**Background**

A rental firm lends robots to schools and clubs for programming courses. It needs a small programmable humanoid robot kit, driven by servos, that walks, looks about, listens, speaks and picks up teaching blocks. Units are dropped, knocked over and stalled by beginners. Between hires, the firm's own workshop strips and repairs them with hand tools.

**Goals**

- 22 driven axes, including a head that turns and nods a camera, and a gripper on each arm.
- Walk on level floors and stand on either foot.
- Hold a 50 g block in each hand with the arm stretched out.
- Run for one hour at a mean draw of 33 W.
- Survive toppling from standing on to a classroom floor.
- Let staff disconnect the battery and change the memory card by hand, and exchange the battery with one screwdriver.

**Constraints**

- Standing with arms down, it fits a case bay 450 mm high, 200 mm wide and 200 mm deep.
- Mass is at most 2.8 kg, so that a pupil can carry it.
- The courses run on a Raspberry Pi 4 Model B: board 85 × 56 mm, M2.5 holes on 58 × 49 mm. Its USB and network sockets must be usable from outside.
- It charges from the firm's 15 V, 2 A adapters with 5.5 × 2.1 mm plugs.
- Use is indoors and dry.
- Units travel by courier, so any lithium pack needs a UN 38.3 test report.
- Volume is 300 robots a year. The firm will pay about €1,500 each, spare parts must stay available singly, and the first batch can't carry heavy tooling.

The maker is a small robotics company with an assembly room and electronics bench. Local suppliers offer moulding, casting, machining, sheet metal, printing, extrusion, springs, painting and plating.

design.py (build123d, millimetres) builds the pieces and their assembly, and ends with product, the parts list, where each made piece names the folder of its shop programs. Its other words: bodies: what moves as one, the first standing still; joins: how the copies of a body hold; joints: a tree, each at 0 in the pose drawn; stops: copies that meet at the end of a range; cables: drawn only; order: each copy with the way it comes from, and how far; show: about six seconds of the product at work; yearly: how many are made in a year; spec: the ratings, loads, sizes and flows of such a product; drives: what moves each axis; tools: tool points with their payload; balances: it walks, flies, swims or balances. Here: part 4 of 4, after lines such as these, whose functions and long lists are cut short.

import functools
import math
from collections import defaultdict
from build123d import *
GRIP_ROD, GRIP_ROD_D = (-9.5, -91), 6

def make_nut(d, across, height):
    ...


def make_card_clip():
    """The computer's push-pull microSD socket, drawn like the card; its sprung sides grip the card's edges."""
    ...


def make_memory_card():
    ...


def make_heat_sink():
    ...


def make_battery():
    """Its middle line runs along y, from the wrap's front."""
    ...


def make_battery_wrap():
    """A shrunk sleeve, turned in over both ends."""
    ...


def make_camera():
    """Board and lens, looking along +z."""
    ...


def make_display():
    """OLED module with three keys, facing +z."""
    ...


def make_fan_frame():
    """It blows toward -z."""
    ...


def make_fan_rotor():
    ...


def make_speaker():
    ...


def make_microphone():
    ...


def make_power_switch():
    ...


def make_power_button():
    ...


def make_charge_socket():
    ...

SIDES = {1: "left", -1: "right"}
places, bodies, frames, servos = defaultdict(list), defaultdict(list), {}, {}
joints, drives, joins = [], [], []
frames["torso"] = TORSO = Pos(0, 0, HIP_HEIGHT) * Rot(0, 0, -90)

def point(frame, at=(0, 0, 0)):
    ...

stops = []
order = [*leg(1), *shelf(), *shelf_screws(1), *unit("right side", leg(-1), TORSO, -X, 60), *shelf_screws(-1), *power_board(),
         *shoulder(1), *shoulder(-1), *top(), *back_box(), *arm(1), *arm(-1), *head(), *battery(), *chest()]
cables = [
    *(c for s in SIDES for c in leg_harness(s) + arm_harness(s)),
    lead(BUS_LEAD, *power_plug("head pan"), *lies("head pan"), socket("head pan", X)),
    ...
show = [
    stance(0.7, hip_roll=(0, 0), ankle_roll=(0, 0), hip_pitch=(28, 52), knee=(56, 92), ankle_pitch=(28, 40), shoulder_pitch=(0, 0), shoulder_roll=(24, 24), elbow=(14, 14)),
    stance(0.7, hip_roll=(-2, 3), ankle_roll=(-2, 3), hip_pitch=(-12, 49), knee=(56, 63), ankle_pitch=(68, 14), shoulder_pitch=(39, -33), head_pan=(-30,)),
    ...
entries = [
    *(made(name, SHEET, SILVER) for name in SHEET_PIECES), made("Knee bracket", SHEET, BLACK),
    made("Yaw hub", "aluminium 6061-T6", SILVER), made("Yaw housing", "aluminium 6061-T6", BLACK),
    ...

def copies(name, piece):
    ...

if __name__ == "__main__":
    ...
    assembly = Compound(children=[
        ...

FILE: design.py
        *copies("Card clip", make_card_clip()),  # Card clip
        *copies("Memory card", make_memory_card()),  # Memory card
        *copies("Heat sink", make_heat_sink()),  # Heat sink
        *copies("Battery", make_battery()),  # Battery
        *copies("Battery wrap", make_battery_wrap()),  # Battery wrap
        *copies("Camera", make_camera()),  # Camera
        *copies("Display", make_display()),  # Display
        *copies("Fan frame", make_fan_frame()),  # Fan frame
        *copies("Fan rotor", make_fan_rotor()),  # Fan rotor
        *copies("Speaker", make_speaker()),  # Speaker
        *copies("Microphone", make_microphone()),  # Microphone
        *copies("Power switch", make_power_switch()),  # Power switch
        *copies("Power button", make_power_button()),  # Power button
        *copies("Switch nut", make_nut(16, 18, 3)),  # Switch nut
        *copies("Charge socket", make_charge_socket()),  # Charge socket
        *copies("Socket nut", make_nut(8, 11, 2)),  # Socket nut
    ])

product = {
    "name": "Humanoid robot",
    "yearly": 300,
    "pieces": {name: entry for group in entries for name, entry in group.items()},
    "bodies": dict(bodies), "joins": joins, "joints": joints, "stops": stops, "drives": drives, "cables": cables, "order": order, "show": show,
    "tools": [{"on": f"Forearm-{k}", "at": point(frames[f"{side} forearm"], (s * GRIP_ROD[0], 0, GRIP_ROD[1])), "payload_kg": 0.05} for k, (s, side) in enumerate(SIDES.items(), 1)],
    "balances": True,
    "spec": {"grams": 2300, "volts": 11.1, "watts": 33, "run_hours": 1},
}
